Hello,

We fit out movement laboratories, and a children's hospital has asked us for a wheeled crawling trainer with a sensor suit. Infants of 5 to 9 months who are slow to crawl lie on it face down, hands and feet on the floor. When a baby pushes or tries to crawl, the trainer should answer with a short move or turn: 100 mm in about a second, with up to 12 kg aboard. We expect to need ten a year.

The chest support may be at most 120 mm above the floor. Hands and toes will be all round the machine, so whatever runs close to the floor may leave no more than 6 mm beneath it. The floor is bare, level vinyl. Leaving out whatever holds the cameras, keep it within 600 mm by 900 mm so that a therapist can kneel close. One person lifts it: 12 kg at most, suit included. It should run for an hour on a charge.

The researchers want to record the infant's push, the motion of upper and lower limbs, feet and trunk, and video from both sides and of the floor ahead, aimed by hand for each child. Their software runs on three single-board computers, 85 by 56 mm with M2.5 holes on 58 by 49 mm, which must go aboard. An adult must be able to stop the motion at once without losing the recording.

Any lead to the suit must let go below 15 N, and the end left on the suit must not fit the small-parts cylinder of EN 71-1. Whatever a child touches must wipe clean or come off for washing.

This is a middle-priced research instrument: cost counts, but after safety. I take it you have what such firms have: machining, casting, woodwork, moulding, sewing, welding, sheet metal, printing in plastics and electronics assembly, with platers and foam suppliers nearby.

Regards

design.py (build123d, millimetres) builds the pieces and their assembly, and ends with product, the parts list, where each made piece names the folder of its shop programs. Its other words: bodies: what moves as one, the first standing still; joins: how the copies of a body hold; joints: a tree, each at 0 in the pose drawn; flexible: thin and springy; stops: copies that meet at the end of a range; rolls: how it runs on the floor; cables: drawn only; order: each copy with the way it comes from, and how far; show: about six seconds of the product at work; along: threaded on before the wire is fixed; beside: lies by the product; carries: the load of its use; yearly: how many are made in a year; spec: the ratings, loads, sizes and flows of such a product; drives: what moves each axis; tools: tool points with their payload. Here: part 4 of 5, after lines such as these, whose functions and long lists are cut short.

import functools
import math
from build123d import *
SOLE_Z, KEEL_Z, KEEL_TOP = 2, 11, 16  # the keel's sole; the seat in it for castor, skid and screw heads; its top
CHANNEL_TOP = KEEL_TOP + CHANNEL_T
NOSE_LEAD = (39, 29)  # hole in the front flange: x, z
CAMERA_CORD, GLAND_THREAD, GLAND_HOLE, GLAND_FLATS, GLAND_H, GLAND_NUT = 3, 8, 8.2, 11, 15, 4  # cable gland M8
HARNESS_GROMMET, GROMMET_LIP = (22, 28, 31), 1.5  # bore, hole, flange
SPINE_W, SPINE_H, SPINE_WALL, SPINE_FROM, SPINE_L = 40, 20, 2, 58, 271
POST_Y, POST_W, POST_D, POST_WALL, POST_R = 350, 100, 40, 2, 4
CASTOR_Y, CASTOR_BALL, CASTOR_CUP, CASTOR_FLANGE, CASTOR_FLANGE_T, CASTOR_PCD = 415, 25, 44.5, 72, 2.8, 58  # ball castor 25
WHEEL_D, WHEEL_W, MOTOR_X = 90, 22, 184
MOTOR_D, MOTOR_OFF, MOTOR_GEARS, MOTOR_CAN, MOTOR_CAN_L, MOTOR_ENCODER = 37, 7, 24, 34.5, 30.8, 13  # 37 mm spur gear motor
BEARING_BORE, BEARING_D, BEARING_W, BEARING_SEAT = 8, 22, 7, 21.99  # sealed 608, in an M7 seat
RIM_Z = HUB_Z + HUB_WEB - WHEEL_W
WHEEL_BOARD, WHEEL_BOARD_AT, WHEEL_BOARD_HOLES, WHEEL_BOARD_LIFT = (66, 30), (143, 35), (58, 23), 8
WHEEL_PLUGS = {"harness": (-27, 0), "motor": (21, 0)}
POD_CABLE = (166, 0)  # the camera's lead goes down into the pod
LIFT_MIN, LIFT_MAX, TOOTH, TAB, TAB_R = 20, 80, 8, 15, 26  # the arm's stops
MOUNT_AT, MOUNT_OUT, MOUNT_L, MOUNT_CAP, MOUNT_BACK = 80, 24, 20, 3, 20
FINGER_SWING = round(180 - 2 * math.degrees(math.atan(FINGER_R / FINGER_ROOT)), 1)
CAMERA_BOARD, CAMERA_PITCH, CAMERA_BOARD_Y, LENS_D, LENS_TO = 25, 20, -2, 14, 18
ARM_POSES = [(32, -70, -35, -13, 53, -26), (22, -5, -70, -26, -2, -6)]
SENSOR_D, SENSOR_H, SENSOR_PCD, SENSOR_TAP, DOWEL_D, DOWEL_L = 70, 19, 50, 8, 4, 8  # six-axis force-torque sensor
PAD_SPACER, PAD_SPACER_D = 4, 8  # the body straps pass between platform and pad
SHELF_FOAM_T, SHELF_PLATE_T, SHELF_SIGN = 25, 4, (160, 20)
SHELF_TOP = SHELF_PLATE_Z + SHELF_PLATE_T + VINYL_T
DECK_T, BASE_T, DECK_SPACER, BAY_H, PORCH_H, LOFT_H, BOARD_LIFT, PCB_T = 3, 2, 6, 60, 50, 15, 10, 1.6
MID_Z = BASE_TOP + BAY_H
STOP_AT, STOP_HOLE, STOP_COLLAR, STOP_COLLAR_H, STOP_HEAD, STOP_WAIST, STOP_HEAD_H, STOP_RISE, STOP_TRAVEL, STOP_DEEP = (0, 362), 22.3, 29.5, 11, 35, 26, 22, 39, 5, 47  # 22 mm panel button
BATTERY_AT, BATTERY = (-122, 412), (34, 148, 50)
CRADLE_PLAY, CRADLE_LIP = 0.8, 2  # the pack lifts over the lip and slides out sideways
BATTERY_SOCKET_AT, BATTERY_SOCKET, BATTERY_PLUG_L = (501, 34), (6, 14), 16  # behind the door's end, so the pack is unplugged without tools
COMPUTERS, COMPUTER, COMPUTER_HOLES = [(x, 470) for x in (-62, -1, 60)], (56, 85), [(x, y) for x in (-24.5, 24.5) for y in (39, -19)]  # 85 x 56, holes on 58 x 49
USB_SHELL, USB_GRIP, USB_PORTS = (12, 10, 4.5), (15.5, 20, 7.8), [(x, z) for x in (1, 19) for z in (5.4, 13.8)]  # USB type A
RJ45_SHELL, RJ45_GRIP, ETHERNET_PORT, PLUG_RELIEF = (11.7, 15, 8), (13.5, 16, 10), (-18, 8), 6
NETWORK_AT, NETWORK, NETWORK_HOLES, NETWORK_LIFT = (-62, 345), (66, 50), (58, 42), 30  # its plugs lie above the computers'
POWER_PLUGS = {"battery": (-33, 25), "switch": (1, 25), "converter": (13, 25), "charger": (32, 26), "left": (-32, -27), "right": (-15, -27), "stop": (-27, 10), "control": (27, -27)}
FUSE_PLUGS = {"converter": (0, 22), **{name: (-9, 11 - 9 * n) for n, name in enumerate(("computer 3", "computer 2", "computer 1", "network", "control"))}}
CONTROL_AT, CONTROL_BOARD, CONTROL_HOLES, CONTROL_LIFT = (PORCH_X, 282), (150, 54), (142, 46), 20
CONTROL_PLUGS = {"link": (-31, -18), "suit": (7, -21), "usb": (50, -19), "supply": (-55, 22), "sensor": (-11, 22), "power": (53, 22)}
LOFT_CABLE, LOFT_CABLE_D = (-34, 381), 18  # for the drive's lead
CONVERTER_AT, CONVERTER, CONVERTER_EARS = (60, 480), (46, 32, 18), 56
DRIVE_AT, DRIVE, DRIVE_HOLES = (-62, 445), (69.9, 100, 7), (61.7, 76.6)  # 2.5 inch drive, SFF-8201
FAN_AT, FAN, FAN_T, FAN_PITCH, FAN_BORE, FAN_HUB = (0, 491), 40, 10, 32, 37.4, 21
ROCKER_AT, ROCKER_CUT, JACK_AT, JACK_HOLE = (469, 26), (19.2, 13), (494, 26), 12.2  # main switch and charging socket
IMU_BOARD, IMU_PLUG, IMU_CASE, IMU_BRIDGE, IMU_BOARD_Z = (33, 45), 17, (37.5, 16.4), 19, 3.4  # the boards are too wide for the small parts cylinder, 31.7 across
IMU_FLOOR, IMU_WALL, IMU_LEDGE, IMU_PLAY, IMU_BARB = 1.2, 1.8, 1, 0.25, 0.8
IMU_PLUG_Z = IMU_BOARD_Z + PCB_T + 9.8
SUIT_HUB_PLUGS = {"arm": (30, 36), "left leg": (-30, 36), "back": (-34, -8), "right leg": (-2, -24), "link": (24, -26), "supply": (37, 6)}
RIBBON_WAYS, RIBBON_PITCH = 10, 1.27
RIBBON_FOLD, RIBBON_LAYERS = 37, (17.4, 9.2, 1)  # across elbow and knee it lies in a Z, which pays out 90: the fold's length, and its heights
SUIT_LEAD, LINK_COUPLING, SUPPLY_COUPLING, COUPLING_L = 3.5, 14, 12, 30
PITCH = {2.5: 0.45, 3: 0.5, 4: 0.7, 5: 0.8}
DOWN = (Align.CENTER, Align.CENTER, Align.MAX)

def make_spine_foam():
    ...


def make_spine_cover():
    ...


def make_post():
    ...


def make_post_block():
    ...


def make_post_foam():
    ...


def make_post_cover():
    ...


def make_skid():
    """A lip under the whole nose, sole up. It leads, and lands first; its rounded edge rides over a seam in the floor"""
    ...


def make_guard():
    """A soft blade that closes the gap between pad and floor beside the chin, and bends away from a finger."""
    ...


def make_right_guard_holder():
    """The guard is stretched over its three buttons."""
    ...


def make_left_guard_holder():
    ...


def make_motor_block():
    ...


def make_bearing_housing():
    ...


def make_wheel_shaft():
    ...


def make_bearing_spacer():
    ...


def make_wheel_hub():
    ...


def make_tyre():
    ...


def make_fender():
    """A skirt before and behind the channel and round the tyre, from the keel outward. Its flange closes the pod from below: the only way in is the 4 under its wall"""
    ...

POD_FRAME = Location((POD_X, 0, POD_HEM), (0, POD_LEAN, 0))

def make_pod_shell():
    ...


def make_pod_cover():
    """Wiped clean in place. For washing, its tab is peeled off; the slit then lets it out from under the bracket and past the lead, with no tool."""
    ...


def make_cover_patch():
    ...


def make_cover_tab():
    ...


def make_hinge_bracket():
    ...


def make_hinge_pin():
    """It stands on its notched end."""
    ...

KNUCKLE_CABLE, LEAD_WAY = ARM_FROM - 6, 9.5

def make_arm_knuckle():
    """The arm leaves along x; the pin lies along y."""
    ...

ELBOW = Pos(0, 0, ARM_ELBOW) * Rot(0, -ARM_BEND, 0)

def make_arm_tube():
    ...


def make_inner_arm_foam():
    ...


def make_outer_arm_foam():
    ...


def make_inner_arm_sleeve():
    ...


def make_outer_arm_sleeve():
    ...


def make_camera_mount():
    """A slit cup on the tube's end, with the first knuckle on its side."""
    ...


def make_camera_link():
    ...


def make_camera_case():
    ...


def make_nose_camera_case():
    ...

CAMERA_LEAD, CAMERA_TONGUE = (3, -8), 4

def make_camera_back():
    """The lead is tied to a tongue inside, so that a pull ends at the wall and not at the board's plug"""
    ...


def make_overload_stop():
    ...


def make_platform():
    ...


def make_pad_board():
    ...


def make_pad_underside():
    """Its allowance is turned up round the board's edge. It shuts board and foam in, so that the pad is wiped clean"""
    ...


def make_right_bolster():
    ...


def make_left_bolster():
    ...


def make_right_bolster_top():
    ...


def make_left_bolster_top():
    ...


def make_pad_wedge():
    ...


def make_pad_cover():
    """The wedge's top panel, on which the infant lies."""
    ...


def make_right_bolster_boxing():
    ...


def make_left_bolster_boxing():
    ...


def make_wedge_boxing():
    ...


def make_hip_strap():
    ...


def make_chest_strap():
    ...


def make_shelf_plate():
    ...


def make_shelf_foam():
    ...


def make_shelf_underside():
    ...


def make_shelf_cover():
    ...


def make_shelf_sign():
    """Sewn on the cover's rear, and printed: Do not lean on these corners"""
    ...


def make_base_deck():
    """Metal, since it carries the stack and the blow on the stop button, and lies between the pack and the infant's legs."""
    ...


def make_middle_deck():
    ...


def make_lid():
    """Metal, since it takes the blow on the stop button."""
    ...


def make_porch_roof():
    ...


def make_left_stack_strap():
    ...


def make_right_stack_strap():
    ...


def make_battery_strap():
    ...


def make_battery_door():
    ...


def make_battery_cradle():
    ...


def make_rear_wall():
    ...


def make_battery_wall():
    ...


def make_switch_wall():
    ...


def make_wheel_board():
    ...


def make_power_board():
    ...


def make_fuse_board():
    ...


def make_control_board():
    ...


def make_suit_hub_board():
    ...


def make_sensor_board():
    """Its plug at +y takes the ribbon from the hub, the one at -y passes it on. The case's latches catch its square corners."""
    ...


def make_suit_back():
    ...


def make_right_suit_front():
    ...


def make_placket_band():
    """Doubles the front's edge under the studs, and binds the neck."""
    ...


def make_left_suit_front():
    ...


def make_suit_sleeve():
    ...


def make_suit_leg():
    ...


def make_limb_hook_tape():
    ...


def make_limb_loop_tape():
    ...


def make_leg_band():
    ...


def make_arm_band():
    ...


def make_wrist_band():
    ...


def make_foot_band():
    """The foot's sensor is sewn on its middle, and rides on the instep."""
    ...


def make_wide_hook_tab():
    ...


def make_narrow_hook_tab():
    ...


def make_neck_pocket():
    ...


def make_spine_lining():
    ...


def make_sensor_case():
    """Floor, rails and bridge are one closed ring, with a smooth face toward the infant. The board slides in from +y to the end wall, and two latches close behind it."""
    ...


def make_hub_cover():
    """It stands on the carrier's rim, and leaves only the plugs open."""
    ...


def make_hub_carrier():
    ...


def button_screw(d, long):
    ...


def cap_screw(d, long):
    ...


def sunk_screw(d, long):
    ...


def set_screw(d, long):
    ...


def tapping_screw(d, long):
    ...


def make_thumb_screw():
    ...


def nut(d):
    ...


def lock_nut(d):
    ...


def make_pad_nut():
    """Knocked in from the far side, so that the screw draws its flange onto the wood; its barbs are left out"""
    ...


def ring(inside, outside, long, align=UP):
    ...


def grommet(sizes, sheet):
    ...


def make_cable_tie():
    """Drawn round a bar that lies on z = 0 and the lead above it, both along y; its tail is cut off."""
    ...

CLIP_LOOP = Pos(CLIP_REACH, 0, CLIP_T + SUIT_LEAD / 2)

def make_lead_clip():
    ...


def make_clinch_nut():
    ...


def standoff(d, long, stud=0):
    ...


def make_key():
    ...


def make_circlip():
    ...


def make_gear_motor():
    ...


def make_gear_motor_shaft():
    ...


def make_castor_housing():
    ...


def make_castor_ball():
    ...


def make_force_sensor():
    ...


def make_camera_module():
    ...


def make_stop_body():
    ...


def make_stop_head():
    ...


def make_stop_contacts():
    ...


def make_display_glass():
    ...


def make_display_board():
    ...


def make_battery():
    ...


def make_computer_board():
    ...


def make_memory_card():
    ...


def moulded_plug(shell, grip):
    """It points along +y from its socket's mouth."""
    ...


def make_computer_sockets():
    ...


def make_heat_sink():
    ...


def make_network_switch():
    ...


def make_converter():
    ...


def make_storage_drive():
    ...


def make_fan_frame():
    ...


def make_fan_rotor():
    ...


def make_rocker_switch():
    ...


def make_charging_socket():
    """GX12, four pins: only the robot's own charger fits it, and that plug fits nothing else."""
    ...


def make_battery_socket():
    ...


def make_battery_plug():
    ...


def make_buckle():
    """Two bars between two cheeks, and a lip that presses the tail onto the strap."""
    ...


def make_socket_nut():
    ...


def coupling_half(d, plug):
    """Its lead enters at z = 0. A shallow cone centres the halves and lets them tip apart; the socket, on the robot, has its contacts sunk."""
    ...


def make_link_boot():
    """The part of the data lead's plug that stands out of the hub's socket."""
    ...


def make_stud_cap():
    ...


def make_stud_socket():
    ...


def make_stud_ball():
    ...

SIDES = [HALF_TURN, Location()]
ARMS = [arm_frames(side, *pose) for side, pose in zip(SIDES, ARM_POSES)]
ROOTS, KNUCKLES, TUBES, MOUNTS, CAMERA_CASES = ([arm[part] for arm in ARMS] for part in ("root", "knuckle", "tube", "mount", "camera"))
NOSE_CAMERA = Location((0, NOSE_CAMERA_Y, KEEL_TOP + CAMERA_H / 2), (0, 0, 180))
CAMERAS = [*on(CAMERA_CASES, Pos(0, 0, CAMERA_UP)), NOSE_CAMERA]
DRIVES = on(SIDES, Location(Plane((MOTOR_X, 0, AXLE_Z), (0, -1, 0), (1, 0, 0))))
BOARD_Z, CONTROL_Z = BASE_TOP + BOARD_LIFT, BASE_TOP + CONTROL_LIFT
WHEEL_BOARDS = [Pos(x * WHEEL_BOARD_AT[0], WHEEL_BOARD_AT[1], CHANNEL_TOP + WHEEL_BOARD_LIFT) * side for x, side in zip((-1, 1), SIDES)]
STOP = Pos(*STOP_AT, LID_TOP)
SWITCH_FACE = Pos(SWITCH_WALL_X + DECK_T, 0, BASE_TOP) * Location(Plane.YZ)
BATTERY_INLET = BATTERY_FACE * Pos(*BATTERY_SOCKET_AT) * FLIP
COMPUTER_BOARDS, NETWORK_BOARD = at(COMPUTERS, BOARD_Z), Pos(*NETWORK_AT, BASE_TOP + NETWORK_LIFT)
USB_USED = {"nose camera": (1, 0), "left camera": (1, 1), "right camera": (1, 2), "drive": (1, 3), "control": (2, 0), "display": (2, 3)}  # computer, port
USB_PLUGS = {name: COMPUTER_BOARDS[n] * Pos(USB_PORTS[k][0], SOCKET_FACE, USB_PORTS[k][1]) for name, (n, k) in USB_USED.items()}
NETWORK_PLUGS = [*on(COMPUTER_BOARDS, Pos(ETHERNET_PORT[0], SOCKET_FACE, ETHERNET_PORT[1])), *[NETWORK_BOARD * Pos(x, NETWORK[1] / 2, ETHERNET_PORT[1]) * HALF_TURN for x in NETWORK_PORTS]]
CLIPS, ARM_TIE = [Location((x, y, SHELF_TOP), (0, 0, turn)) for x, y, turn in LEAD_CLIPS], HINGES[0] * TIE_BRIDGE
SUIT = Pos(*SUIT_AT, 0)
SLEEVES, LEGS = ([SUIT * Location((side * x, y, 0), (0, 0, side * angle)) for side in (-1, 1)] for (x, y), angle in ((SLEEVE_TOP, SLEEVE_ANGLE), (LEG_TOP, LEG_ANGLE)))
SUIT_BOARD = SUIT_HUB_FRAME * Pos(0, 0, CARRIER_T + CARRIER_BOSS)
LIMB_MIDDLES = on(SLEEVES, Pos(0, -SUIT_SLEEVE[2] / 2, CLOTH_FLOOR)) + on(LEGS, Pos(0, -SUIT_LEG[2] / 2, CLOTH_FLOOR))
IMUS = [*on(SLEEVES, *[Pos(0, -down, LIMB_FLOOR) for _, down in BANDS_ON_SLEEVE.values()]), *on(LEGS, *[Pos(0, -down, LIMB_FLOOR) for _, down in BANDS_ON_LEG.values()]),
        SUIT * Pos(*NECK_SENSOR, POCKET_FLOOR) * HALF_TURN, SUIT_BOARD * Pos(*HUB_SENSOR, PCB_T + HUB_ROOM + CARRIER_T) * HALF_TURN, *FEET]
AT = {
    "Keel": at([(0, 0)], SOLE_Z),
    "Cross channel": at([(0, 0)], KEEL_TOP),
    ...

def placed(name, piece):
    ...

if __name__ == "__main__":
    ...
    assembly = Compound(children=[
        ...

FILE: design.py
        *placed("Spine foam", make_spine_foam()),  # Spine foam
        *placed("Spine cover", make_spine_cover()),  # Spine cover
        *placed("Castor housing", make_castor_housing()),  # Castor housing
        *placed("Castor ball", make_castor_ball()),  # Castor ball
        *placed("Castor screw", button_screw(5, 8)),  # Castor screw
        *placed("Skid", make_skid()),  # Skid
        *placed("Skid screw", button_screw(4, 8)),  # Skid screw
        *placed("Left guard holder", make_left_guard_holder()),  # Left guard holder
        *placed("Right guard holder", make_right_guard_holder()),  # Right guard holder
        *placed("Guard", make_guard()),  # Guard
        *placed("Nose screw", button_screw(4, 10)),  # Nose screw
        *placed("Post", make_post()),  # Post
        *placed("Post block", make_post_block()),  # Post block
        *placed("Post foot screw", button_screw(4, 12)),  # Post foot screw
        *placed("Post side screw", button_screw(4, 10)),  # Post side screw
        *placed("Post foam", make_post_foam()),  # Post foam
        *placed("Post cover", make_post_cover()),  # Post cover
        *placed("Motor block", make_motor_block()),  # Motor block
        *placed("Block screw", button_screw(4, 10)),  # Block screw
        *placed("Gear motor", make_gear_motor()),  # Gear motor
        *placed("Gear motor shaft", make_gear_motor_shaft()),  # Gear motor shaft
        *placed("Motor screw", cap_screw(3, 6)),  # Motor screw
        *placed("Bearing housing", make_bearing_housing()),  # Bearing housing
        *placed("Housing screw", button_screw(4, 12)),  # Housing screw
        *placed("Bearing outer ring", ring(13.06, BEARING_D, BEARING_W)),  # Bearing outer ring
        *placed("Bearing inner ring", ring(BEARING_BORE, 12.5, BEARING_W)),  # Bearing inner ring
        *placed("Bearing spacer", make_bearing_spacer()),  # Bearing spacer
        *placed("Circlip", make_circlip()),  # Circlip
        *placed("Wheel shaft", make_wheel_shaft()),  # Wheel shaft
        *placed("Coupling set screw", set_screw(4, 6)),  # Coupling set screw
        *placed("Wheel key", make_key()),  # Wheel key
        *placed("Wheel hub", make_wheel_hub()),  # Wheel hub
        *placed("Tyre", make_tyre()),  # Tyre
        *placed("Wheel washer", ring(3.2, 12, 1)),  # Wheel washer
        *placed("Wheel screw", button_screw(3, 8)),  # Wheel screw
        *placed("Fender", make_fender()),  # Fender
        *placed("Fender screw", button_screw(3, 8)),  # Fender screw
        *placed("Wheel board", make_wheel_board()),  # Wheel board
        *placed("Wheel board standoff", standoff(2.5, WHEEL_BOARD_LIFT)),  # Wheel board standoff
        *placed("Wheel board foot screw", button_screw(2.5, 6)),  # Wheel board foot screw
        *placed("Wheel board screw", button_screw(2.5, 6)),  # Wheel board screw
        *placed("Pod shell", make_pod_shell()),  # Pod shell
        *placed("Shell screw", button_screw(3, 6)),  # Shell screw
        *placed("Clinch nut", make_clinch_nut()),  # Clinch nut
        *placed("Pod cover", make_pod_cover()),  # Pod cover
        *placed("Cover patch", make_cover_patch()),  # Cover patch
        *placed("Cover tab", make_cover_tab()),  # Cover tab
        *placed("Hinge bracket", make_hinge_bracket()),  # Hinge bracket
        *placed("Bracket screw", button_screw(4, 12)),  # Bracket screw
        *placed("Hinge pin", make_hinge_pin()),  # Hinge pin
        *placed("Pin screw", tapping_screw(3.5, 38)),  # Pin screw
        *placed("Arm knuckle", make_arm_knuckle()),  # Arm knuckle
        *placed("Clamp screw", cap_screw(4, 18)),  # Clamp screw
        *placed("Clamp nut", lock_nut(4)),  # Clamp nut
        *placed("Arm tube", make_arm_tube()),  # Arm tube
        *placed("Inner arm foam", make_inner_arm_foam()),  # Inner arm foam
        *placed("Outer arm foam", make_outer_arm_foam()),  # Outer arm foam
        *placed("Inner arm sleeve", make_inner_arm_sleeve()),  # Inner arm sleeve
        *placed("Outer arm sleeve", make_outer_arm_sleeve()),  # Outer arm sleeve
        *placed("Camera mount", make_camera_mount()),  # Camera mount
        *placed("Camera link", make_camera_link()),  # Camera link
        *placed("Thumb screw", make_thumb_screw()),  # Thumb screw
        *placed("Thumb screw nut", nut(5)),  # Thumb screw nut
        *placed("Camera case", make_camera_case()),  # Camera case
        *placed("Nose camera case", make_nose_camera_case()),  # Nose camera case
        *placed("Camera module", make_camera_module()),  # Camera module
        *placed("Camera back", make_camera_back()),  # Camera back
        *placed("Cable tie", make_cable_tie()),  # Cable tie
        *placed("Camera screw", tapping_screw(2.2, 19)),  # Camera screw
        *placed("Force sensor", make_force_sensor()),  # Force sensor
        *placed("Sensor dowel", ring(0, DOWEL_D, DOWEL_L)),  # Sensor dowel
        *placed("Sensor foot screw", button_screw(5, 14)),  # Sensor foot screw
        *placed("Platform screw", button_screw(5, 10)),  # Platform screw
        *placed("Overload stop", make_overload_stop()),  # Overload stop
        *placed("Overload stop screw", button_screw(4, 14)),  # Overload stop screw
        *placed("Platform", make_platform()),  # Platform
        *placed("Pad spacer", ring(4.3, PAD_SPACER_D, PAD_SPACER)),  # Pad spacer
        *placed("Pad underside", make_pad_underside()),  # Pad underside
        *placed("Pad board", make_pad_board()),  # Pad board
        *placed("Pad nut", make_pad_nut()),  # Pad nut
        *placed("Pad screw", button_screw(4, 14)),  # Pad screw
        *placed("Left bolster", make_left_bolster()),  # Left bolster
        *placed("Right bolster", make_right_bolster()),  # Right bolster
        *placed("Pad wedge", make_pad_wedge()),  # Pad wedge
        *placed("Pad cover", make_pad_cover()),  # Pad cover
        *placed("Wedge boxing", make_wedge_boxing()),  # Wedge boxing
        *placed("Left bolster top", make_left_bolster_top()),  # Left bolster top
        *placed("Right bolster top", make_right_bolster_top()),  # Right bolster top
        *placed("Left bolster boxing", make_left_bolster_boxing()),  # Left bolster boxing
        *placed("Right bolster boxing", make_right_bolster_boxing()),  # Right bolster boxing
        *placed("Hip strap", make_hip_strap()),  # Hip strap
        *placed("Chest strap", make_chest_strap()),  # Chest strap
        *placed("Shelf underside", make_shelf_underside()),  # Shelf underside
        *placed("Shelf foam", make_shelf_foam()),  # Shelf foam
        *placed("Shelf plate", make_shelf_plate()),  # Shelf plate
        *placed("Harness grommet", grommet(HARNESS_GROMMET, SHELF_PLATE_T)),  # Harness grommet
        *placed("Shelf screw", sunk_screw(4, 12)),  # Shelf screw
        *placed("Shelf cover", make_shelf_cover()),  # Shelf cover
        *placed("Shelf sign", make_shelf_sign()),  # Shelf sign
        *placed("Lead clip", make_lead_clip()),  # Lead clip
        *placed("Clip screw", button_screw(3, 8)),  # Clip screw
        *placed("Deck spacer", ring(4.3, 8, DECK_SPACER)),  # Deck spacer
        *placed("Base deck", make_base_deck()),  # Base deck
        *placed("Deck grommet", grommet(HARNESS_GROMMET, BASE_T)),  # Deck grommet
        *placed("Deck screw", button_screw(4, 12)),  # Deck screw
        *placed("Bay standoff", standoff(3, BAY_H)),  # Bay standoff
        *placed("Porch standoff", standoff(3, PORCH_H)),  # Porch standoff
        *placed("Standoff foot screw", button_screw(3, 8)),  # Standoff foot screw
        *placed("Board standoff", standoff(2.5, BOARD_LIFT)),  # Board standoff
        *placed("Control board standoff", standoff(2.5, CONTROL_LIFT)),  # Control board standoff
        *placed("Switch standoff", standoff(2.5, NETWORK_LIFT)),  # Switch standoff
        *placed("Board foot screw", button_screw(2.5, 6)),  # Board foot screw
        *placed("Board screw", button_screw(2.5, 6)),  # Board screw
        *placed("Computer", make_computer_board()),  # Computer
        *placed("Computer sockets", make_computer_sockets()),  # Computer sockets
        *placed("Computer heat sink", make_heat_sink()),  # Computer heat sink
        *placed("Memory card", make_memory_card()),  # Memory card
        *placed("USB plug", moulded_plug(USB_SHELL, USB_GRIP)),  # USB plug
        *placed("Network switch", make_network_switch()),  # Network switch
        *placed("Network plug", moulded_plug(RJ45_SHELL, RJ45_GRIP)),  # Network plug
        *placed("Power board", make_power_board()),  # Power board
        *placed("Fuse board", make_fuse_board()),  # Fuse board
        *placed("Control board", make_control_board()),  # Control board
        *placed("Battery cradle", make_battery_cradle()),  # Battery cradle
        *placed("Cradle insert", ring(3, 4, 4, DOWN)),  # Cradle insert
        *placed("Cradle screw", button_screw(3, 6)),  # Cradle screw
        *placed("Battery", make_battery()),  # Battery
        *placed("Battery strap", make_battery_strap()),  # Battery strap
        *placed("Battery door", make_battery_door()),  # Battery door
        *placed("Door insert", ring(3, 4, 4, DOWN)),  # Door insert

        *placed("Door screw", button_screw(3, 6)),  # Door screw
        *placed("Rear wall", make_rear_wall()),  # Rear wall
        *placed("Battery wall", make_battery_wall()),  # Battery wall
        *placed("Battery socket", make_battery_socket()),  # Battery socket
        *placed("Battery plug", make_battery_plug()),  # Battery plug
        *placed("Switch wall", make_switch_wall()),  # Switch wall
        *placed("Main switch", make_rocker_switch()),  # Main switch
        *placed("Charging socket", make_charging_socket()),  # Charging socket
        *placed("Socket nut", make_socket_nut()),  # Socket nut
        *placed("Middle deck", make_middle_deck()),  # Middle deck
        *placed("Converter", make_converter()),  # Converter
        *placed("Converter screw", button_screw(3, 10)),  # Converter screw
        *placed("Converter nut", lock_nut(3)),  # Converter nut
        *placed("Fan frame", make_fan_frame()),  # Fan frame
        *placed("Fan rotor", make_fan_rotor()),  # Fan rotor
        *placed("Fan screw", button_screw(3, 18)),  # Fan screw
        *placed("Fan nut", lock_nut(3)),  # Fan nut
        *placed("Storage drive", make_storage_drive()),  # Storage drive
        *placed("Storage screw", button_screw(3, 6)),  # Storage screw
        *placed("Loft standoff", standoff(3, LOFT_H, 8)),  # Loft standoff
        *placed("Middle deck screw", button_screw(3, 8)),  # Middle deck screw
        *placed("Lid", make_lid()),  # Lid
        *placed("Lid screw", button_screw(3, 8)),  # Lid screw
        *placed("Stop button body", make_stop_body()),  # Stop button body
        *placed("Stop button head", make_stop_head()),  # Stop button head
        *placed("Stop button nut", ring(22, 29, 6)),  # Stop button nut
        *placed("Stop button contacts", make_stop_contacts()),  # Stop button contacts
        *placed("Display glass", make_display_glass()),  # Display glass
        *placed("Display board", make_display_board()),  # Display board
        *placed("Display screw", button_screw(2.5, 8)),  # Display screw
        *placed("Porch roof", make_porch_roof()),  # Porch roof
        *placed("Roof screw", button_screw(3, 8)),  # Roof screw
        *placed("Left stack strap", make_left_stack_strap()),  # Left stack strap
        *placed("Right stack strap", make_right_stack_strap()),  # Right stack strap
        *placed("Strap buckle", make_buckle()),  # Strap buckle
        *placed("Suit back", make_suit_back()),  # Suit back
        *placed("Left suit front", make_left_suit_front()),  # Left suit front
        *placed("Right suit front", make_right_suit_front()),  # Right suit front
        *placed("Placket band", make_placket_band()),  # Placket band
        *placed("Suit sleeve", make_suit_sleeve()),  # Suit sleeve
        *placed("Suit leg", make_suit_leg()),  # Suit leg
        *placed("Limb hook tape", make_limb_hook_tape()),  # Limb hook tape
        *placed("Limb loop tape", make_limb_loop_tape()),  # Limb loop tape
        *placed("Leg band", make_leg_band()),  # Leg band
        *placed("Arm band", make_arm_band()),  # Arm band
        *placed("Wrist band", make_wrist_band()),  # Wrist band
        *placed("Foot band", make_foot_band()),  # Foot band
        *placed("Wide hook tab", make_wide_hook_tab()),  # Wide hook tab
        *placed("Narrow hook tab", make_narrow_hook_tab()),  # Narrow hook tab
        *placed("Shoulder tab", make_narrow_hook_tab()),  # Shoulder tab
        *placed("Spine lining", make_spine_lining()),  # Spine lining
        *placed("Neck pocket", make_neck_pocket()),  # Neck pocket
        *placed("Press stud cap", make_stud_cap()),  # Press stud cap
        *placed("Press stud socket", make_stud_socket()),  # Press stud socket
        *placed("Press stud post", make_stud_cap()),  # Press stud post
        *placed("Press stud ball", make_stud_ball()),  # Press stud ball
        *placed("Hub carrier", make_hub_carrier()),  # Hub carrier
        *placed("Suit hub board", make_suit_hub_board()),  # Suit hub board
        *placed("Hub cover", make_hub_cover()),  # Hub cover
        *placed("Hub screw", tapping_screw(2.2, 9.5)),  # Hub screw
        *placed("Sensor case", make_sensor_case()),  # Sensor case
        *placed("Sensor board", make_sensor_board()),  # Sensor board
        *placed("Link socket", coupling_half(LINK_COUPLING, plug=False)),  # Link socket
        *placed("Link plug", coupling_half(LINK_COUPLING, plug=True)),  # Link plug
        *placed("Supply socket", coupling_half(SUPPLY_COUPLING, plug=False)),  # Supply socket
        *placed("Supply plug", coupling_half(SUPPLY_COUPLING, plug=True)),  # Supply plug
        *placed("Link boot", make_link_boot()),  # Link boot
    ])


# ---- Finishes and bought units
NAVY_PAINT, ORANGE, ROYAL, BLACK, YELLOW = "#14306e paint", "#d9581e plastic", "#1b3fa0 plastic", "#17171a plastic", "#f2b52e plastic"
BLUE, STRAP_BLUE, RED, DARK_RED, WEBBING, TEAL = "#173f86 fabric", "#1f4f9e fabric", "#a81e26 fabric", "#84161f fabric", "#18181c fabric", "#3f6c78 fabric"
FOAM, PALE_FOAM, ANODISED = "#1c2436 foam", "#e6dfc4 foam", "black anodised"
YELLOW_PAINT = "#f2b52e paint"
CASTOR = "ball castor 25, flange 72 with 3 screws, steel ball, 160 kg"
GEAR_MOTOR = "DC gear motor 37 mm, 12 V, spur gearbox 131:1, 76 rpm, 1 N m, with quadrature encoder"
SBC = "single-board computer 85 x 56 with wireless LAN, 5 V 1.2 A"
COOLER = "axial fan 40 x 40 x 10, 5 V 0.6 W, 11 m3/h"
MUSHROOM = "latching emergency stop switch, tall 35 mm mushroom, for a 22 mm hole, 2 NC with positive opening, 10 A 24 V DC"
DISPLAY = "4.3 inch display module, USB, 5 V 0.25 A"
STUD = "ring snap fastener for baby wear, 10 mm, nickel-free brass"
GLAND = "cable gland M8 with lock nut, cable 2.5 to 5 mm, nylon"


def made(folder, material, finish, **more):
    return {"folder": folder, "material": material, "finish": finish, **more}


def unit(bought, material, finish, grams, threads=None):
    return {"bought": bought, "material": material, "finish": finish, "grams": grams, **({"threads": threads} if threads else {})}


def tapped(d, spots, z_from, z_to, male=False, pitch=None):
    return [{"male": male, "d": d, "pitch": pitch or PITCH[d], "from": [x, y, z_from], "to": [x, y, z_to]} for x, y in spots]


# ---- Names and places of copies
LEFT_RIGHT = ("left", "right")
UPWARD, DOWNWARD = [0, 0, 1], [0, 0, -1]


def copies(name, *numbers):
    return [f"{name}-{n}" for n in numbers or range(1, len(AT[name]) + 1)]


def share(name, k, of=2):
    """The copies of one side, or of one of so many like units."""
    each = len(AT[name]) // of
    return copies(name)[k * each:(k + 1) * each]


def frame_of(copy):
    name, number = copy.rsplit("-", 1)
    return AT[name][int(number) - 1]


def spot(frame, x=0, y=0, z=0):
    return [round(v, 3) for v in (frame * Pos(x, y, z)).position]


def way(frame, x=0, y=0, z=0):
    return [round(v, 6) for v in (frame * Pos(x, y, z)).position - frame.position]


def pairs(first, second, kind):
    return [[a, b, kind] for a, b in zip(first, second)]


def each_to(many, one, kind):
    return [[a, one, kind] for a in many]


# ---- What moves
def knuckle_screw(k, n):
    return [share("Thumb screw", k)[n], share("Thumb screw nut", k)[n]]


def camera_parts(k):
    return [copy for name in ("Camera module", "Camera back", "Camera screw") for copy in share(name, k, 3)] + copies("Cable tie", k + 1)


WHEEL_PARTS = ("Gear motor shaft", "Coupling set screw", "Wheel shaft", "Bearing inner ring", "Bearing spacer", "Wheel key", "Wheel hub", "Tyre", "Wheel washer", "Wheel screw")
ARM_PARTS = ("Arm knuckle", "Clamp screw", "Clamp nut", "Arm tube", "Inner arm foam", "Outer arm foam", "Inner arm sleeve", "Outer arm sleeve", "Camera mount")
BODIES = {"chassis": ["Keel-1"], "castor ball": ["Castor ball-1"], "stop head": ["Stop button head-1"], "fan rotor": ["Fan rotor-1"]}
JOINTS = [
    {"name": "castor", "type": "hinge", "on": "chassis", "moves": "castor ball", "at": [0, CASTOR_Y, CASTOR_BALL / 2], "axis": [1, 0, 0]},
    {"name": "stop button", "type": "slide", "on": "chassis", "moves": "stop head", "at": spot(STOP), "axis": DOWNWARD, "range": [0, STOP_TRAVEL], "holds_by": ["Stop button body-1", "Stop button head-1"]},
    {"name": "fan", "type": "hinge", "on": "chassis", "moves": "fan rotor", "at": spot(AT["Fan rotor"][0]), "axis": UPWARD},
]
STOPS_AT = []
for k, side in enumerate(LEFT_RIGHT):
    lift, _, _, *angles = ARM_POSES[k]
    chain = [f"{side} arm", f"{side} lower link", f"{side} upper link", f"{side} camera"]
    forks = [*share("Camera mount", k), *share("Camera link", k), *share("Camera case", k)]
    BODIES[f"{side} wheel"] = [copy for name in WHEEL_PARTS for copy in share(name, k)]
    BODIES[chain[0]] = [copy for name in ARM_PARTS for copy in share(name, k)] + knuckle_screw(k, 0)
    BODIES[chain[1]], BODIES[chain[2]], BODIES[chain[3]] = [forks[1], *knuckle_screw(k, 1)], [forks[2], *knuckle_screw(k, 2)], [forks[3], *camera_parts(k)]
    JOINTS.append({"name": f"{side} wheel", "type": "hinge", "on": "chassis", "moves": f"{side} wheel", "at": spot(DRIVES[k], z=RIM_Z + WHEEL_W / 2), "axis": [1, 0, 0]})
    JOINTS.append({"name": f"{side} arm", "type": "hinge", "on": "chassis", "moves": chain[0], "at": spot(ROOTS[k]), "axis": way(ROOTS[k], y=-1),
                   "range": [LIFT_MIN - lift, LIFT_MAX - lift], "holds_by": [*share("Arm knuckle", k), *share("Hinge pin", k)]})
    STOPS_AT += [{"joint": f"{side} arm", "at": end - lift, "between": [*share("Arm knuckle", k), *share("Hinge bracket", k)]} for end in (LIFT_MIN, LIFT_MAX)]
    # At each knuckle the thumb screw squeezes five fingers together, and their faces keep the setting.
    for n, (name, angle, fork) in enumerate(zip(("swing", "lean", "tilt"), angles, ARMS[k]["forks"])):
        ends = [round(end - angle, 1) for end in (-FINGER_SWING, FINGER_SWING if n else MOUNT_BACK)]
        JOINTS.append({"name": f"{side} camera {name}", "type": "hinge", "on": chain[n], "moves": chain[n + 1], "at": spot(fork), "axis": way(fork, x=1), "range": ends, "holds_by": forks[n:n + 2]})
        STOPS_AT += [{"joint": f"{side} camera {name}", "at": end, "between": forks[n:n + 2]} for end in ends]

# ---- What holds together
SUIT_BANDS = copies("Leg band") + copies("Arm band") + copies("Wrist band") + copies("Foot band")
LIMBS = copies("Suit sleeve") + copies("Suit leg")
CUSHIONS = [("Pad wedge-1", "Pad cover-1", "Wedge boxing-1"), *[tuple(f"{side} bolster{part}-1" for part in ("", " top", " boxing")) for side in ("Left", "Right")]]
FOAMS, TOP_PANELS, BOXINGS = map(list, zip(*CUSHIONS))
HOOK_TABS = copies("Wide hook tab") + copies("Narrow hook tab")
JOINS = [
    *pairs(copies("Bearing outer ring"), copies("Bearing housing", 1, 1, 2, 2), "press"),
    *pairs(copies("Bearing inner ring"), copies("Wheel shaft", 1, 1, 2, 2), "press"),
    *pairs(copies("Circlip"), copies("Bearing housing"), "snap"),
    *pairs(copies("Tyre"), copies("Wheel hub"), "press"),
    *pairs(copies("Guard"), ["Left guard holder-1", "Right guard holder-1"], "snap"),
    *each_to(copies("Sensor dowel"), "Force sensor-1", "press"),
    *pairs(copies("Clinch nut"), copies("Pod shell", *[1] * 4, *[2] * 4), "press"),
    *each_to(copies("Pad nut"), "Pad board-1", "press"),
    *pairs(copies("Arm tube"), copies("Arm knuckle"), "clamp"),
    *pairs(copies("Camera mount"), copies("Arm tube"), "clamp"),
    *pairs(copies("Inner arm foam") + copies("Outer arm foam"), copies("Arm tube") * 2, "glue"),
    *pairs(copies("Inner arm sleeve") + copies("Outer arm sleeve"), copies("Inner arm foam") + copies("Outer arm foam"), "glue"),
    *pairs(copies("Inner arm sleeve"), copies("Outer arm sleeve"), "sew"),
    *each_to(FOAMS, "Pad board-1", "glue"), *pairs(TOP_PANELS, FOAMS, "glue"),
    *pairs(TOP_PANELS, BOXINGS, "sew"), *each_to(BOXINGS[1:], BOXINGS[0], "sew"), *each_to(BOXINGS, "Pad underside-1", "sew"),
    ["Post foam-1", "Post-1", "glue"], ["Post cover-1", "Post foam-1", "glue"], ["Spine foam-1", "Spine-1", "glue"], ["Spine cover-1", "Spine foam-1", "glue"],
    *pairs(copies("Cover patch"), copies("Pod cover", 1, 1, 2, 2), "sew"), *pairs(copies("Cover tab"), copies("Cover patch", 1, 3), "sew"),
    *each_to(["Shelf plate-1", "Shelf underside-1", "Shelf cover-1"], "Shelf foam-1", "glue"), ["Shelf sign-1", "Shelf cover-1", "sew"],
    *each_to(copies("Cradle insert") + copies("Door insert"), "Battery cradle-1", "press"),
    *pairs(copies("Computer heat sink"), copies("Computer"), "glue"),
    ["Harness grommet-1", "Shelf plate-1", "snap"], ["Deck grommet-1", "Base deck-1", "snap"],
    *pairs(copies("Cable tie"), [*copies("Camera back"), "Hinge bracket-1"], "tie"),
    ["Main switch-1", "Switch wall-1", "snap"], ["Battery socket-1", "Battery wall-1", "snap"],
    # Plugs and cards are held by their sockets' contact springs and latches.
    ["Battery plug-1", "Battery socket-1", "press"], *pairs(copies("Memory card"), copies("Computer"), "press"),
    *pairs(copies("USB plug"), [f"Computer sockets-{n + 1}" for n, _ in USB_USED.values()], "press"),
    *pairs(copies("Network plug"), copies("Computer sockets") + ["Network switch-1"] * 3, "press"),
    *each_to(["Rear wall-1", "Battery wall-1", "Switch wall-1"], "Base deck-1", "glue"),
    *each_to(["Battery-1", "Battery cradle-1"], "Battery strap-1", "tie"), *each_to(["Left stack strap-1", "Right stack strap-1"], "Lid-1", "tie"),
    *each_to(BOXINGS[1:], "Hip strap-1", "tie"), *each_to(BOXINGS[1:], "Chest strap-1", "tie"),
    *pairs(copies("Strap buckle"), ["Left stack strap-1", "Right stack strap-1"], "sew"),
    *each_to(["Left suit front-1", "Right suit front-1", "Spine lining-1", "Hub carrier-1", *LIMBS, *copies("Shoulder tab")], "Suit back-1", "sew"),
    *pairs(copies("Limb hook tape") + copies("Limb loop tape"), LIMBS * 2, "sew"),
    ["Neck pocket-1", "Spine lining-1", "sew"], *pairs(copies("Placket band"), ["Left suit front-1", "Right suit front-1"], "sew"),
    *pairs(SUIT_BANDS, copies("Suit leg") * 2 + copies("Suit sleeve") * 2, "sew"), *pairs(HOOK_TABS, SUIT_BANDS, "sew"),
    *pairs(copies("Sensor case"), [*copies("Suit sleeve", 1, 1, 2, 2), *copies("Suit leg", 1, 1, 2, 2), "Neck pocket-1"], "sew"), *pairs(copies("Sensor case", 11, 12), copies("Foot band"), "sew"),
    ["Sensor case-10", "Hub cover-1", "glue"],
    *pairs(copies("Sensor board"), copies("Sensor case"), "snap"),
    *pairs(copies("Press stud cap") + copies("Press stud post"), copies("Press stud socket") + copies("Press stud ball"), "crimp"),
]


# ---- Order of assembly. The screws of chassis, drives, pods and platform are set with medium thread-locker; it is kept off the acrylic, which it crazes.
def put(names, come=None, travel=40):
    return {"put": [names] if isinstance(names, str) else names, **({"from": come, "travel": travel} if come else {})}


def axially(names, travel=25, sign=1):
    """Screws, nuts and washers go on along their own axes."""
    ways = {}
    for copy in copies(names) if isinstance(names, str) else names:
        ways.setdefault(tuple(way(frame_of(copy), z=sign)), []).append(copy)
    return [put(alike, list(come), travel) for come, alike in ways.items()]


def laid(name, how):
    """Sleeves, straps and bands are wrapped round in place, then sewn or closed with hook and loop: "wound" and "tied" stand for that"""
    return {"put": [name], "in_place": how}


def group(name, steps, come, travel):
    return [{"group": name, "steps": steps}, put("@" + name, come, travel)]


def drive_steps(k):
    mine, out, inward = functools.partial(share, k=k), way(DRIVES[k], z=1), way(DRIVES[k], z=-1)
    bearings = [list(rings) for rings in zip(mine("Bearing outer ring"), mine("Bearing inner ring"))]
    spindle = [put(mine("Bearing housing")), put(bearings[1], inward), put(mine("Bearing spacer")[0], inward), put(bearings[0], inward), put(mine("Circlip"), inward), put(mine("Wheel shaft"), inward, 50)]
    return [put(mine("Motor block")), put(mine("Gear motor") + mine("Gear motor shaft"), inward), *axially(mine("Motor screw")),
            *group(f"{LEFT_RIGHT[k]} spindle", spindle, out, 25), *axially(mine("Housing screw")), *axially(mine("Coupling set screw"), 35),
            put(mine("Bearing spacer")[1], out), *axially(mine("Wheel key"), 10),
            *group(f"{LEFT_RIGHT[k]} wheel and tyre", [put(mine("Wheel hub")), put(mine("Tyre"), out)], out, 40), *axially(mine("Wheel washer")), *axially(mine("Wheel screw"))]


def camera_steps(k, case):
    behind = way(CAMERAS[k], y=-1)
    back = [put(share("Camera back", k, 3)), laid(f"Cable tie-{k + 1}", "tied")]
    return [put(case), put(share("Camera module", k, 3), behind), *group(f"camera back {k + 1}", back, behind, 40), *axially(share("Camera screw", k, 3))]


def gland_steps(n):
    return axially(copies("Lead gland", n), 15) + axially(copies("Gland nut", n), 10)


def arm_steps(k):
    mine, side = functools.partial(share, k=k), LEFT_RIGHT[k]
    screws, nuts, along, onward = mine("Clamp screw"), mine("Clamp nut"), way(TUBES[k], z=1), way(MOUNTS[k], z=1)
    tube = [put(mine("Arm tube")), put(mine("Inner arm foam"), way(TUBES[k], z=-1), 100), put(mine("Outer arm foam"), onward, 110)]
    arm = [put(mine("Arm knuckle")), *axially(nuts[:2], 10), *axially(screws[:2]), *group(f"{side} padded tube", tube, along, 30),
           *group(f"{side} mount", [put(mine("Camera mount")), *axially(nuts[2:], 10), *axially(screws[2:])], onward, 30)]
    steps = [*group(f"{side} camera arm", arm, UPWARD, 60), put(mine("Hinge pin"), [0, -1, 0], 100), *axially(mine("Pin screw"), 45),
             laid(mine("Inner arm sleeve")[0], "wound"), laid(mine("Outer arm sleeve")[0], "wound")]
    for n, fork in enumerate(ARMS[k]["forks"]):
        come = way(fork, z=1)
        steps += [put(mine("Camera link")[n], come, 20)] if n < 2 else group(f"{side} cased camera", camera_steps(k, mine("Camera case")), come, 20)
        steps += axially(knuckle_screw(k, n)[1:], 8) + axially(knuckle_screw(k, n)[:1], 21)
    return steps


def pod_steps(k):
    mine, lean = functools.partial(share, k=k), way(SIDES[k] * POD_FRAME, z=1)
    cover = [put(mine("Pod cover")), *axially(mine("Cover patch"), 10), *axially(mine("Cover tab"), 10)]
    return [*group(f"{LEFT_RIGHT[k]} shell", [put(mine("Pod shell")), *axially(mine("Clinch nut"), 10), *gland_steps(k + 1)], lean, 100), *axially(mine("Shell screw")),
            *group(f"{LEFT_RIGHT[k]} cover", cover, lean, 110), put(mine("Hinge bracket"), UPWARD), *axially(mine("Bracket screw"), 50)]


def guard_steps(k):
    side, out = LEFT_RIGHT[k], way(SIDES[k], x=1)
    return group(f"{side} guard", [put(f"{side.title()} guard holder-1"), put(share("Guard", k), out, 10)], out, 40)


def plug_steps(name):
    return [put(copy, way(frame_of(copy), y=-1), 16) for copy in copies(name)]


def board_step(n, travel=55):
    """A sensor's board slides in once its empty case is sewn on."""
    return put(f"Sensor board-{n}", way(IMUS[n - 1], y=1), travel)


def band_steps(n):
    return [put(SUIT_BANDS[n]), put(HOOK_TABS[n], way(frame_of(SUIT_BANDS[n]), y=1), 60)]


def limb_steps(k, worn):
    """Tapes and cases are sewn on while the sleeve or leg lies open and flat; it is only ever closed by its tapes. worn: the numbers of its upper and its lower band."""
    up, down, upper, lower = way(LIMB_MIDDLES[k], y=1), way(LIMB_MIDDLES[k], y=-1), 2 * k + 1, 2 * k + 2
    steps = [put(LIMBS[k]), put(f"Limb hook tape-{k + 1}", down, 180), put(f"Limb loop tape-{k + 1}", down, 180), put(f"Sensor case-{upper}", up, 60), put(f"Sensor case-{lower}", down, 65)]
    for n in worn:
        steps += group(f"band {n + 1}", band_steps(n), down, 210)
    return group(f"limb {k + 1}", [*steps, board_step(lower, 50), board_step(upper)], down, 30)


def foot_steps(k):
    return group(f"{LEFT_RIGHT[k]} foot", [*band_steps(8 + k), put(f"Sensor case-{11 + k}", UPWARD), board_step(11 + k)], UPWARD, 30)


POST_STEPS = [put("Post-1"), put(copies("Post block", 1, 2), DOWNWARD), put(copies("Post block", 3, 4), UPWARD), *axially("Post side screw")]
COVER_STEPS = [step for _, top, strip in CUSHIONS for step in (put(strip, UPWARD, 60), put(top, UPWARD))]
PAD_STEPS = [put("Pad board-1"), *axially("Pad nut"), put(FOAMS, UPWARD, 70), *group("sewn cover", [put(BOXINGS[0]), *COVER_STEPS[1:]], UPWARD, 80), put("Pad underside-1", DOWNWARD)]
SENSOR_STEPS = [put("Force sensor-1"), put(copies("Sensor dowel", 1, 2), DOWNWARD), put(copies("Sensor dowel", 3, 4), UPWARD)]
BASE_STEPS = [
    put("Base deck-1"), *axially("Deck grommet", 10), *axially("Bay standoff"), *axially("Porch standoff"), *axially("Standoff foot screw"),
    *axially("Board standoff"), *axially("Control board standoff"), *axially("Switch standoff"), *axially("Board foot screw"),
    *group("battery holder", [put("Battery cradle-1"), *axially("Cradle insert"), *axially("Door insert")], UPWARD, 30), *axially("Cradle screw"),
    *group("switch side", [put("Switch wall-1"), *axially("Main switch"), *axially("Charging socket"), *axially("Socket nut")], UPWARD, 70), put("Rear wall-1", UPWARD, 70),
    *group("battery side", [put("Battery wall-1"), *axially("Battery socket")], UPWARD, 70),
]
BOARD_STEPS = [
    *[put([f"{name}-{n}" for name in ("Computer", "Computer sockets", "Computer heat sink")], UPWARD, 70) for n in (1, 2, 3)],
    put(["Network switch-1", "Power board-1", "Fuse board-1", "Control board-1"], UPWARD, 70), *axially("Board screw"),
    *plug_steps("USB plug"), *plug_steps("Network plug"), put(copies("Memory card"), [0, 1, 0], 25),
]
MIDDLE_STEPS = [
    put("Middle deck-1"), put("Converter-1", DOWNWARD), *axially("Converter screw"), *axially("Converter nut"), put(["Fan frame-1", "Fan rotor-1"], DOWNWARD), *axially("Fan screw"), *axially("Fan nut"),
    put("Storage drive-1", UPWARD), *axially("Storage screw"),
]
LID_STEPS = [
    put("Lid-1"), put(["Stop button body-1", "Stop button head-1"], UPWARD), *axially("Stop button nut"), put("Stop button contacts-1", DOWNWARD),
    put(["Display glass-1", "Display board-1"], DOWNWARD), *axially("Display screw"),
]
SUIT_STEPS = [
    put("Suit back-1"), put(copies("Shoulder tab"), DOWNWARD), put("Spine lining-1", UPWARD), *group("pocket", [put("Neck pocket-1"), put("Sensor case-9", [0, 1, 0], 55)], UPWARD, 30), board_step(9),
    put("Hub carrier-1", UPWARD), put("Suit hub board-1", UPWARD), put("Hub cover-1", UPWARD), *axially("Hub screw"), *group("hub sensor", [put("Sensor case-10"), board_step(10)], UPWARD, 30), put("Link boot-1", [0, -1, 0], 16),
    *[step for k, worn in enumerate(((4, 6), (5, 7), (0, 2), (1, 3))) for step in limb_steps(k, worn)],
    *group("left front", [put("Left suit front-1"), put("Placket band-1", UPWARD), *axially("Press stud post", 4), *axially("Press stud ball")], UPWARD, 40),
    *group("right front", [put("Right suit front-1"), put("Placket band-2", UPWARD), *axially("Press stud cap"), *axially("Press stud socket", 4)], UPWARD, 40),
    *foot_steps(0), *foot_steps(1),
]
ORDER = [
    put("Keel-1"), put(["Castor housing-1", "Castor ball-1"], DOWNWARD), *axially("Castor screw"), put("Skid-1", DOWNWARD), *axially("Skid screw"),
    *group("channel", [put("Cross channel-1"), *gland_steps(3)], UPWARD, 30), *axially("Channel screw"),
    *group("sensor", SENSOR_STEPS, UPWARD, 40), *axially("Sensor foot screw"), *axially("Overload stop"), *axially("Overload stop screw"),
    *[step for k, side in enumerate(LEFT_RIGHT) for step in group(f"{side} drive", drive_steps(k), UPWARD, 60)], *axially("Block screw"), put(copies("Fender"), DOWNWARD), *axially("Fender screw"),
    *axially("Wheel board standoff", 70), *axially("Wheel board foot screw"), put(copies("Wheel board"), UPWARD, 60), *axially("Wheel board screw", 50),
    *group("nose camera", camera_steps(2, "Nose camera case-1"), UPWARD, 30), *guard_steps(0), *guard_steps(1), *axially("Nose screw"),
    put("Spine-1", UPWARD), *axially("Spine screw"), *group("post", POST_STEPS, UPWARD, 40), *axially("Post foot screw"),
    put("Spine foam-1", UPWARD), put("Spine cover-1", UPWARD), laid("Post foam-1", "wound"), laid("Post cover-1", "wound"),
    *pod_steps(0), *pod_steps(1), *arm_steps(0), *arm_steps(1),
    put("Platform-1", UPWARD, 120), *axially("Platform screw"), *axially("Pad spacer"), *group("pad", PAD_STEPS, UPWARD, 120), *axially("Pad screw"),
    laid("Hip strap-1", "threaded"), laid("Chest strap-1", "threaded"),
    put("Shelf underside-1", UPWARD), put("Shelf foam-1", UPWARD), *group("shelf", [put("Shelf plate-1"), *axially("Harness grommet", 10)], UPWARD, 40), *axially("Shelf screw"), *group("signed cover", [put("Shelf cover-1"), put("Shelf sign-1", [0, 1, 0], 10)], UPWARD, 40), *axially("Deck spacer"),
    *axially("Lead clip"), *axially("Clip screw"), laid("Cable tie-4", "tied"),
    *group("base", BASE_STEPS, UPWARD, 40), *axially("Deck screw", 70), *BOARD_STEPS,
    *group("middle", MIDDLE_STEPS, UPWARD, 40), *axially("Middle deck screw"), *axially("Loft standoff"),
    *group("top", LID_STEPS, UPWARD, 60), *axially("Lid screw"), put("Porch roof-1", UPWARD), *axially("Roof screw"), *axially("Strap buckle"), laid("Left stack strap-1", "tied"), laid("Right stack strap-1", "tied"),
    {"put": ["Battery-1"], "path": [[0, 0, CRADLE_LIP + 0.5], [-60, 0, 0]]}, laid("Battery strap-1", "tied"), put("Battery door-1", [-1, 0, 0]), *axially("Door screw"), *axially("Battery plug", 12),
    *group("suit", SUIT_STEPS, UPWARD, 50), put(["Link socket-1", "Link plug-1", "Supply socket-1", "Supply plug-1"], UPWARD),
]


# ---- Cables. A point is on the chassis unless it names its body; corners are rounded to r or the point's own radius, or as far as the legs allow.
BLACK_LEAD, RED_LEAD, WHITE_LEAD, GREY_LEAD, BLUE_LEAD = "black rubber", "#b3202e rubber", "#ecebe6 rubber", "#a9a9a4 rubber", "#2c5fb8 rubber"
SLACK = 300


def rounded(points, r):
    named = [(p[0], Vector(*p[1])) if isinstance(p[0], str) else ("chassis", Vector(*p)) for p in points]
    radii = [p[2] if isinstance(p[0], str) and len(p) > 2 else r for p in points]
    legs = [b - a for (_, a), (_, b) in zip(named, named[1:])]
    line = [(*named[0], legs[0].normalized())]
    for k, (come, go) in enumerate(zip(legs, legs[1:])):
        body, corner = named[k + 1]
        cut = min(radii[k + 1] * math.tan(math.radians(come.get_angle(go)) / 2), come.length * (0.5 if k else 0.9), go.length * (0.9 if k == len(legs) - 2 else 0.5))
        for point, heading in ((corner - come.normalized() * cut, come), (corner + go.normalized() * cut, go)):
            if (point - line[-1][1]).length > 0.5:
                line.append((body, point, heading.normalized()))
    return [*line, (*named[-1], legs[-1].normalized())]


def lead(d, finish, line):
    return {"d": d, "finish": finish, "through": [[body, [round(v, 2) for v in point], [round(v, 3) for v in heading]] for body, point, heading in line]}


def cable(d, finish, *points, r=None):
    return [lead(d, finish, rounded(points, r or 4 * d))]


def twin(d, apart, *points, more=(), then=None):
    """A red wire for plus and a black one side by side, and more beside them. apart: from the red to the black; then: the same from halfway on, if the far plug faces the other way."""
    finishes, line = (RED_LEAD, BLACK_LEAD, *more), rounded(points, 4 * d)
    steps = [Vector(then if then and 2 * k >= len(line) else apart) for k in range(len(line))]
    return [lead(d, finish, [(body, point + step * (n - (len(finishes) - 1) / 2), heading) for (body, point, heading), step in zip(line, steps)]) for n, finish in enumerate(finishes)]


def ribbon_ways(line, across):
    """Ten ways side by side; the first is red, and joins pin 1 to pin 1. across: the way from the first to the last, at each point of the line."""
    return [lead(RIBBON_PITCH, GREY_LEAD if n else "#b5606a rubber", [(body, point + side * (n - (RIBBON_WAYS - 1) / 2) * RIBBON_PITCH, heading) for (body, point, heading), side in zip(line, across)])
            for n in range(RIBBON_WAYS)]


def ribbon(*points, r=22, across=None):
    """It runs with its red way on the right; across: the way from the first to the last, where it doubles back."""
    line = rounded(points, r)
    return ribbon_ways(line, [Vector(across) if across else Vector(UPWARD).cross(heading).normalized() for _, _, heading in line])


def folded_ribbon(start, end):
    """It runs along x, folds over at 45 degrees and goes on along y, so that its red way changes from the left to the right."""
    start, end, come, go, up = Vector(start), Vector(end), Vector(1, 0, 0), Vector(0, 1, 0), Vector(UPWARD)
    crease, out, r = (come + go).normalized(), (come - go).normalized(), (end.Z - start.Z) / 2
    foot = Vector(end.X - crease.X * math.pi * r, start.Y, start.Z)
    fold = [("chassis", foot + (crease * a + out * math.sin(a) + up * (1 - math.cos(a))) * r, (crease + out * math.cos(a) + up * math.sin(a)).normalized()) for a in map(math.radians, range(0, 181, 45))]
    return ribbon_ways([("chassis", start, come), *fold, ("chassis", end, go)], [-go, *[-come - go] * len(fold), -come])


def plug(board, place, z):
    """The last leg of a lead that comes down from height z into an upright plug."""
    x, y, top = spot(frame_of(board), *place, PCB_T)
    return [(x, y, z), (x, y, top + 0.5)]


def tail(frame, grip, reach=13):
    """The last leg of a lead into the back of its moulded plug."""
    return [spot(frame, y=-grip[1] - PLUG_RELIEF - out) for out in (reach, 0)]


def usb(name):
    return tail(USB_PLUGS[name], USB_GRIP)


def fused(name, z):
    """The first leg of a 5 V branch, up from its fuse. Each plug of the fuse board has its plus toward +x."""
    return plug("Fuse board-1", FUSE_PLUGS[name], z)[::-1]


def harness(lane, x, y):
    """Through the channel's window, along the spine, up the post and through the decks at x, y from the hole's middle."""
    across, z = 5 * lane - 12.5, KEEL_TOP + SPINE_H / 2
    return [(across, 52, z), (across, POST_Y + y, z), (across, POST_Y + y, 90), (x, POST_Y + y, 150)]


def wheel_leads(k):
    side, board, motor = 2 * k - 1, WHEEL_BOARDS[k], DRIVES[k]
    socket = (0, -MOTOR_OFF - 14, -MOTOR_GEARS - MOTOR_CAN_L - 6)
    x, y, z = spot(motor, *socket)
    rise = [(7, POST_Y - 4, 208), (24, POST_Y - 8, 232)] if k else [(-6, POST_Y - 5, 212), (14, POST_Y - 18, 226)]
    return (cable(3.5, GREY_LEAD, *plug(f"Wheel board-{k + 1}", WHEEL_PLUGS["motor"], 60)[::-1], (side * 140, 22, 92), (x, y, 92), (x, y, z))
            + cable(4, GREY_LEAD, spot(board, WHEEL_PLUGS["harness"][0], 0, PCB_T + 3), spot(board, -55, 0, PCB_T + 2), (side * 62, 24, 27), (side * 42, 28, 26),
                    *harness(5 * k, *((7, -4) if k else (-6, -5))), *rise, *plug("Power board-1", POWER_PLUGS[LEFT_RIGHT[k]], rise[-1][2])))


CAMERA_LOOPS = [[(-364, -55, 298)], []]


def camera_lead(k):
    side, arm, camera, (hole_x, hole_y) = 2 * k - 1, f"{LEFT_RIGHT[k]} arm", f"{LEFT_RIGHT[k]} camera", POD_CABLE
    x, z = CAMERA_LEAD
    return cable(CAMERA_CORD, BLACK_LEAD, (camera, spot(CAMERAS[k], x, CAMERA_BOARD_Y - 3, z)), (camera, spot(CAMERAS[k], x, -36, z), SLACK), *[(arm, p, SLACK) for p in CAMERA_LOOPS[k]],
                 (arm, spot(MOUNTS[k], z=36), 12), (arm, spot(TUBES[k] * ELBOW)), (arm, spot(KNUCKLES[k], KNUCKLE_CABLE + 1)), (arm, spot(KNUCKLES[k], KNUCKLE_CABLE - 1, 0, 38)),
                 ("chassis", (side * hole_x, hole_y, 182), SLACK), (side * hole_x, hole_y, 81), (side * 160, -36, 81), (side * 150, -36, 26), (side * 62, -20, 26), (side * 43, 4, 26), (side * 30, 31, 26),
                 *harness(1 + 3 * k, side * 6, 4), (side * 6, POST_Y + 4, usb(camera)[0][2]), *usb(camera), r=15)


def supply_lead(n):
    x, y = COMPUTERS[n][0] + 24.5, COMPUTERS[n][1] + 32
    return twin(1.8, (-1.4, -1.4, 0), *fused(f"computer {n + 1}", 227), (x, 440 + 6 * n, 227), (x, y, 227), (x, y, BOARD_Z + PCB_T + 8.5))


def patch_lead(n, *bends):
    return cable(3, BLUE_LEAD, *tail(NETWORK_PLUGS[3 + n], RJ45_GRIP, 16 + 4 * (n % 2))[::-1], *bends, *tail(NETWORK_PLUGS[n], RJ45_GRIP))


def stop_wire(n, x, y):
    out = math.copysign(26 - 0.4 * x, y)
    return cable(2.2, BLUE_LEAD, spot(STOP, x, y, 4 - STOP_DEEP), spot(STOP, x, out, 4 - STOP_DEEP), spot(STOP, 28, out, 8 - STOP_DEEP),
                 *plug("Power board-1", (POWER_PLUGS["stop"][0] + 3.96 * (n - 1.5), POWER_PLUGS["stop"][1]), 234))


def in_suit(x, y, z):
    return spot(SUIT, x, y, z)


def inlet(n, reach=0):
    """On the plug of a sensor that takes the ribbon from the hub, or so far before it."""
    return spot(IMUS[n - 1], 0, IMU_PLUG + reach, IMU_PLUG_Z)


def outlet(n, reach=0):
    """On the plug that passes the ribbon on, or so far beyond it."""
    return inlet(n, -2 * IMU_PLUG - reach)


def hub_plug(name, x=0, y=0, z=9.8):
    return spot(SUIT_BOARD, SUIT_HUB_PLUGS[name][0] + x, SUIT_HUB_PLUGS[name][1] + y, PCB_T + z)

def joint_ribbon(n):
    """From a sensor over elbow or knee to the next, in a Z between their cases."""
    frame, near = IMUS[n - 1], -IMU_BOARD[1] / 2 - IMU_WALL - 3
    far, (top, middle, low) = near - RIBBON_FOLD, RIBBON_LAYERS
    fold_points = [(far, top), (far, middle), (near, middle), (near, low), (far - 6, low), (far - 6, IMU_PLUG_Z)]
    return ribbon(outlet(n), *[spot(frame, 0, y, z) for y, z in fold_points], inlet(n + 1), r=4, across=way(frame, x=1))


def foot_ribbon(k):
    side = 2 * k - 1
    return ribbon(outlet(6 + 2 * k), spot(LEGS[k], 0, -220, 14), spot(LEGS[k], side * 76, -220, 2), inlet(11 + k, 45), inlet(11 + k))


def through_clip(n, reach):
    return [spot(CLIPS[n] * CLIP_LOOP, y=-reach), spot(CLIPS[n] * CLIP_LOOP, y=reach)]


def into(coupling):
    return [spot(coupling, z=-8), spot(coupling, z=12)]


BATTERY_END = BATTERY_AT[1] + BATTERY[1] / 2
CONVERTER_FRONT = CONVERTER_AT[1] - CONVERTER[1] / 2
CONTROL, UNDER_DECK = AT["Control board"][0], SHELF_TOP + SUIT_LEAD / 2 + 0.2
CABLES = [
    *wheel_leads(0), *wheel_leads(1), *camera_lead(0), *camera_lead(1),
    *cable(CAMERA_CORD, BLACK_LEAD, spot(NOSE_CAMERA, CAMERA_LEAD[0], CAMERA_BOARD_Y - 3, CAMERA_LEAD[1]), spot(NOSE_CAMERA, CAMERA_LEAD[0], -40, CAMERA_LEAD[1]), (20, -120, 19), (NOSE_LEAD[0], -85, NOSE_LEAD[1]),
           (NOSE_LEAD[0], 10, NOSE_LEAD[1]), (23, 32, 26), *harness(3, 0, 8), (0, POST_Y + 8, 205), *usb("nose camera")),
    *cable(3.5, BLACK_LEAD, (0, SENSOR_D / 2 + 5, CHANNEL_TOP + 6), (0, 44, CHANNEL_TOP + 6), *harness(2, 0, -8), (0, POST_Y - 8, 210), (0, POST_Y - 20, 234), *plug("Control board-1", CONTROL_PLUGS["sensor"], 234)),
    *twin(2.6, (-1.9, -1.9, 0), (-112, BATTERY_END - 2, 242), (-112, BATTERY_SOCKET_AT[0], 242), (-140, BATTERY_SOCKET_AT[0], 242), spot(BATTERY_INLET, z=38), spot(BATTERY_INLET, z=BATTERY_PLUG_L - 2), more=[WHITE_LEAD]),
    *twin(2.6, (-2.8, -1.9, 0), spot(BATTERY_INLET, z=-9), spot(BATTERY_INLET, z=-30), (-60, 450, 238), (20, 410, 238), *plug("Power board-1", POWER_PLUGS["battery"], 238), more=[WHITE_LEAD]),
    *twin(2.4, (2, 7, 0), spot(SWITCH_FACE, *ROCKER_AT, -16), spot(SWITCH_FACE, *ROCKER_AT, -34), (90, 440, 234), *plug("Power board-1", POWER_PLUGS["switch"], 234)),
    *cable(4, BLACK_LEAD, spot(SWITCH_FACE, *JACK_AT, -13), spot(SWITCH_FACE, *JACK_AT, -28), (102, 468, 233), *plug("Power board-1", POWER_PLUGS["charger"], 233)),
    *twin(2.4, (3, 0, 0), (62, CONVERTER_FRONT, 243), (62, 430, 243), *plug("Power board-1", POWER_PLUGS["converter"], 243)),
    *twin(2.6, (-2.5, -2, 0), (76, CONVERTER_FRONT + 1, 239), (76, 446, 239), *plug("Fuse board-1", FUSE_PLUGS["converter"], 239)),
    *[wire for n, (x, y) in enumerate(((5, 14), (5, -14), (-5, 14), (-5, -14))) for wire in stop_wire(n, x, y)],
    *cable(4, GREY_LEAD, *plug("Power board-1", POWER_PLUGS["control"], 234)[::-1], *plug("Control board-1", CONTROL_PLUGS["power"], 234)),
    *supply_lead(0), *supply_lead(1), *supply_lead(2),
    *twin(1.6, (-1.2, 1.2, 0), *fused("control", 229), (80, 315, 229), (-30, 313, 229), *plug("Control board-1", CONTROL_PLUGS["supply"], 229), then=(1.2, 1.2, 0)),
    *twin(1.2, (-1, -1, 0), *fused("network", 245), (-22, 398, 245), (-22, 332, 245), spot(NETWORK_BOARD, 18, -18, 25), spot(NETWORK_BOARD, 18, -18, PCB_T + 7)),
    *twin(1, (0, 1.5, 0), (FAN_AT[0] + FAN / 2, FAN_AT[1], MID_Z - 8), (27, FAN_AT[1], MID_Z - 8), (27, FAN_AT[1], 225), (23.5, FAN_AT[1], 220), (23.5, FAN_AT[1], BOARD_Z + PCB_T + 8.5)),
    *patch_lead(0, (-56, 408, 221), (-56, 390, 214)), *patch_lead(1, (-40, 412, 222), (-40, 390, 214)), *patch_lead(2, (14, 408, 228), (22, 390, 218)),
    *cable(3, BLACK_LEAD, (DRIVE_AT[0], DRIVE_AT[1] - DRIVE[1] / 2, 256.5), (DRIVE_AT[0], LOFT_CABLE[1], 258), (*LOFT_CABLE, 260), (*LOFT_CABLE, 219), (-4, 386, 219), *usb("drive")),
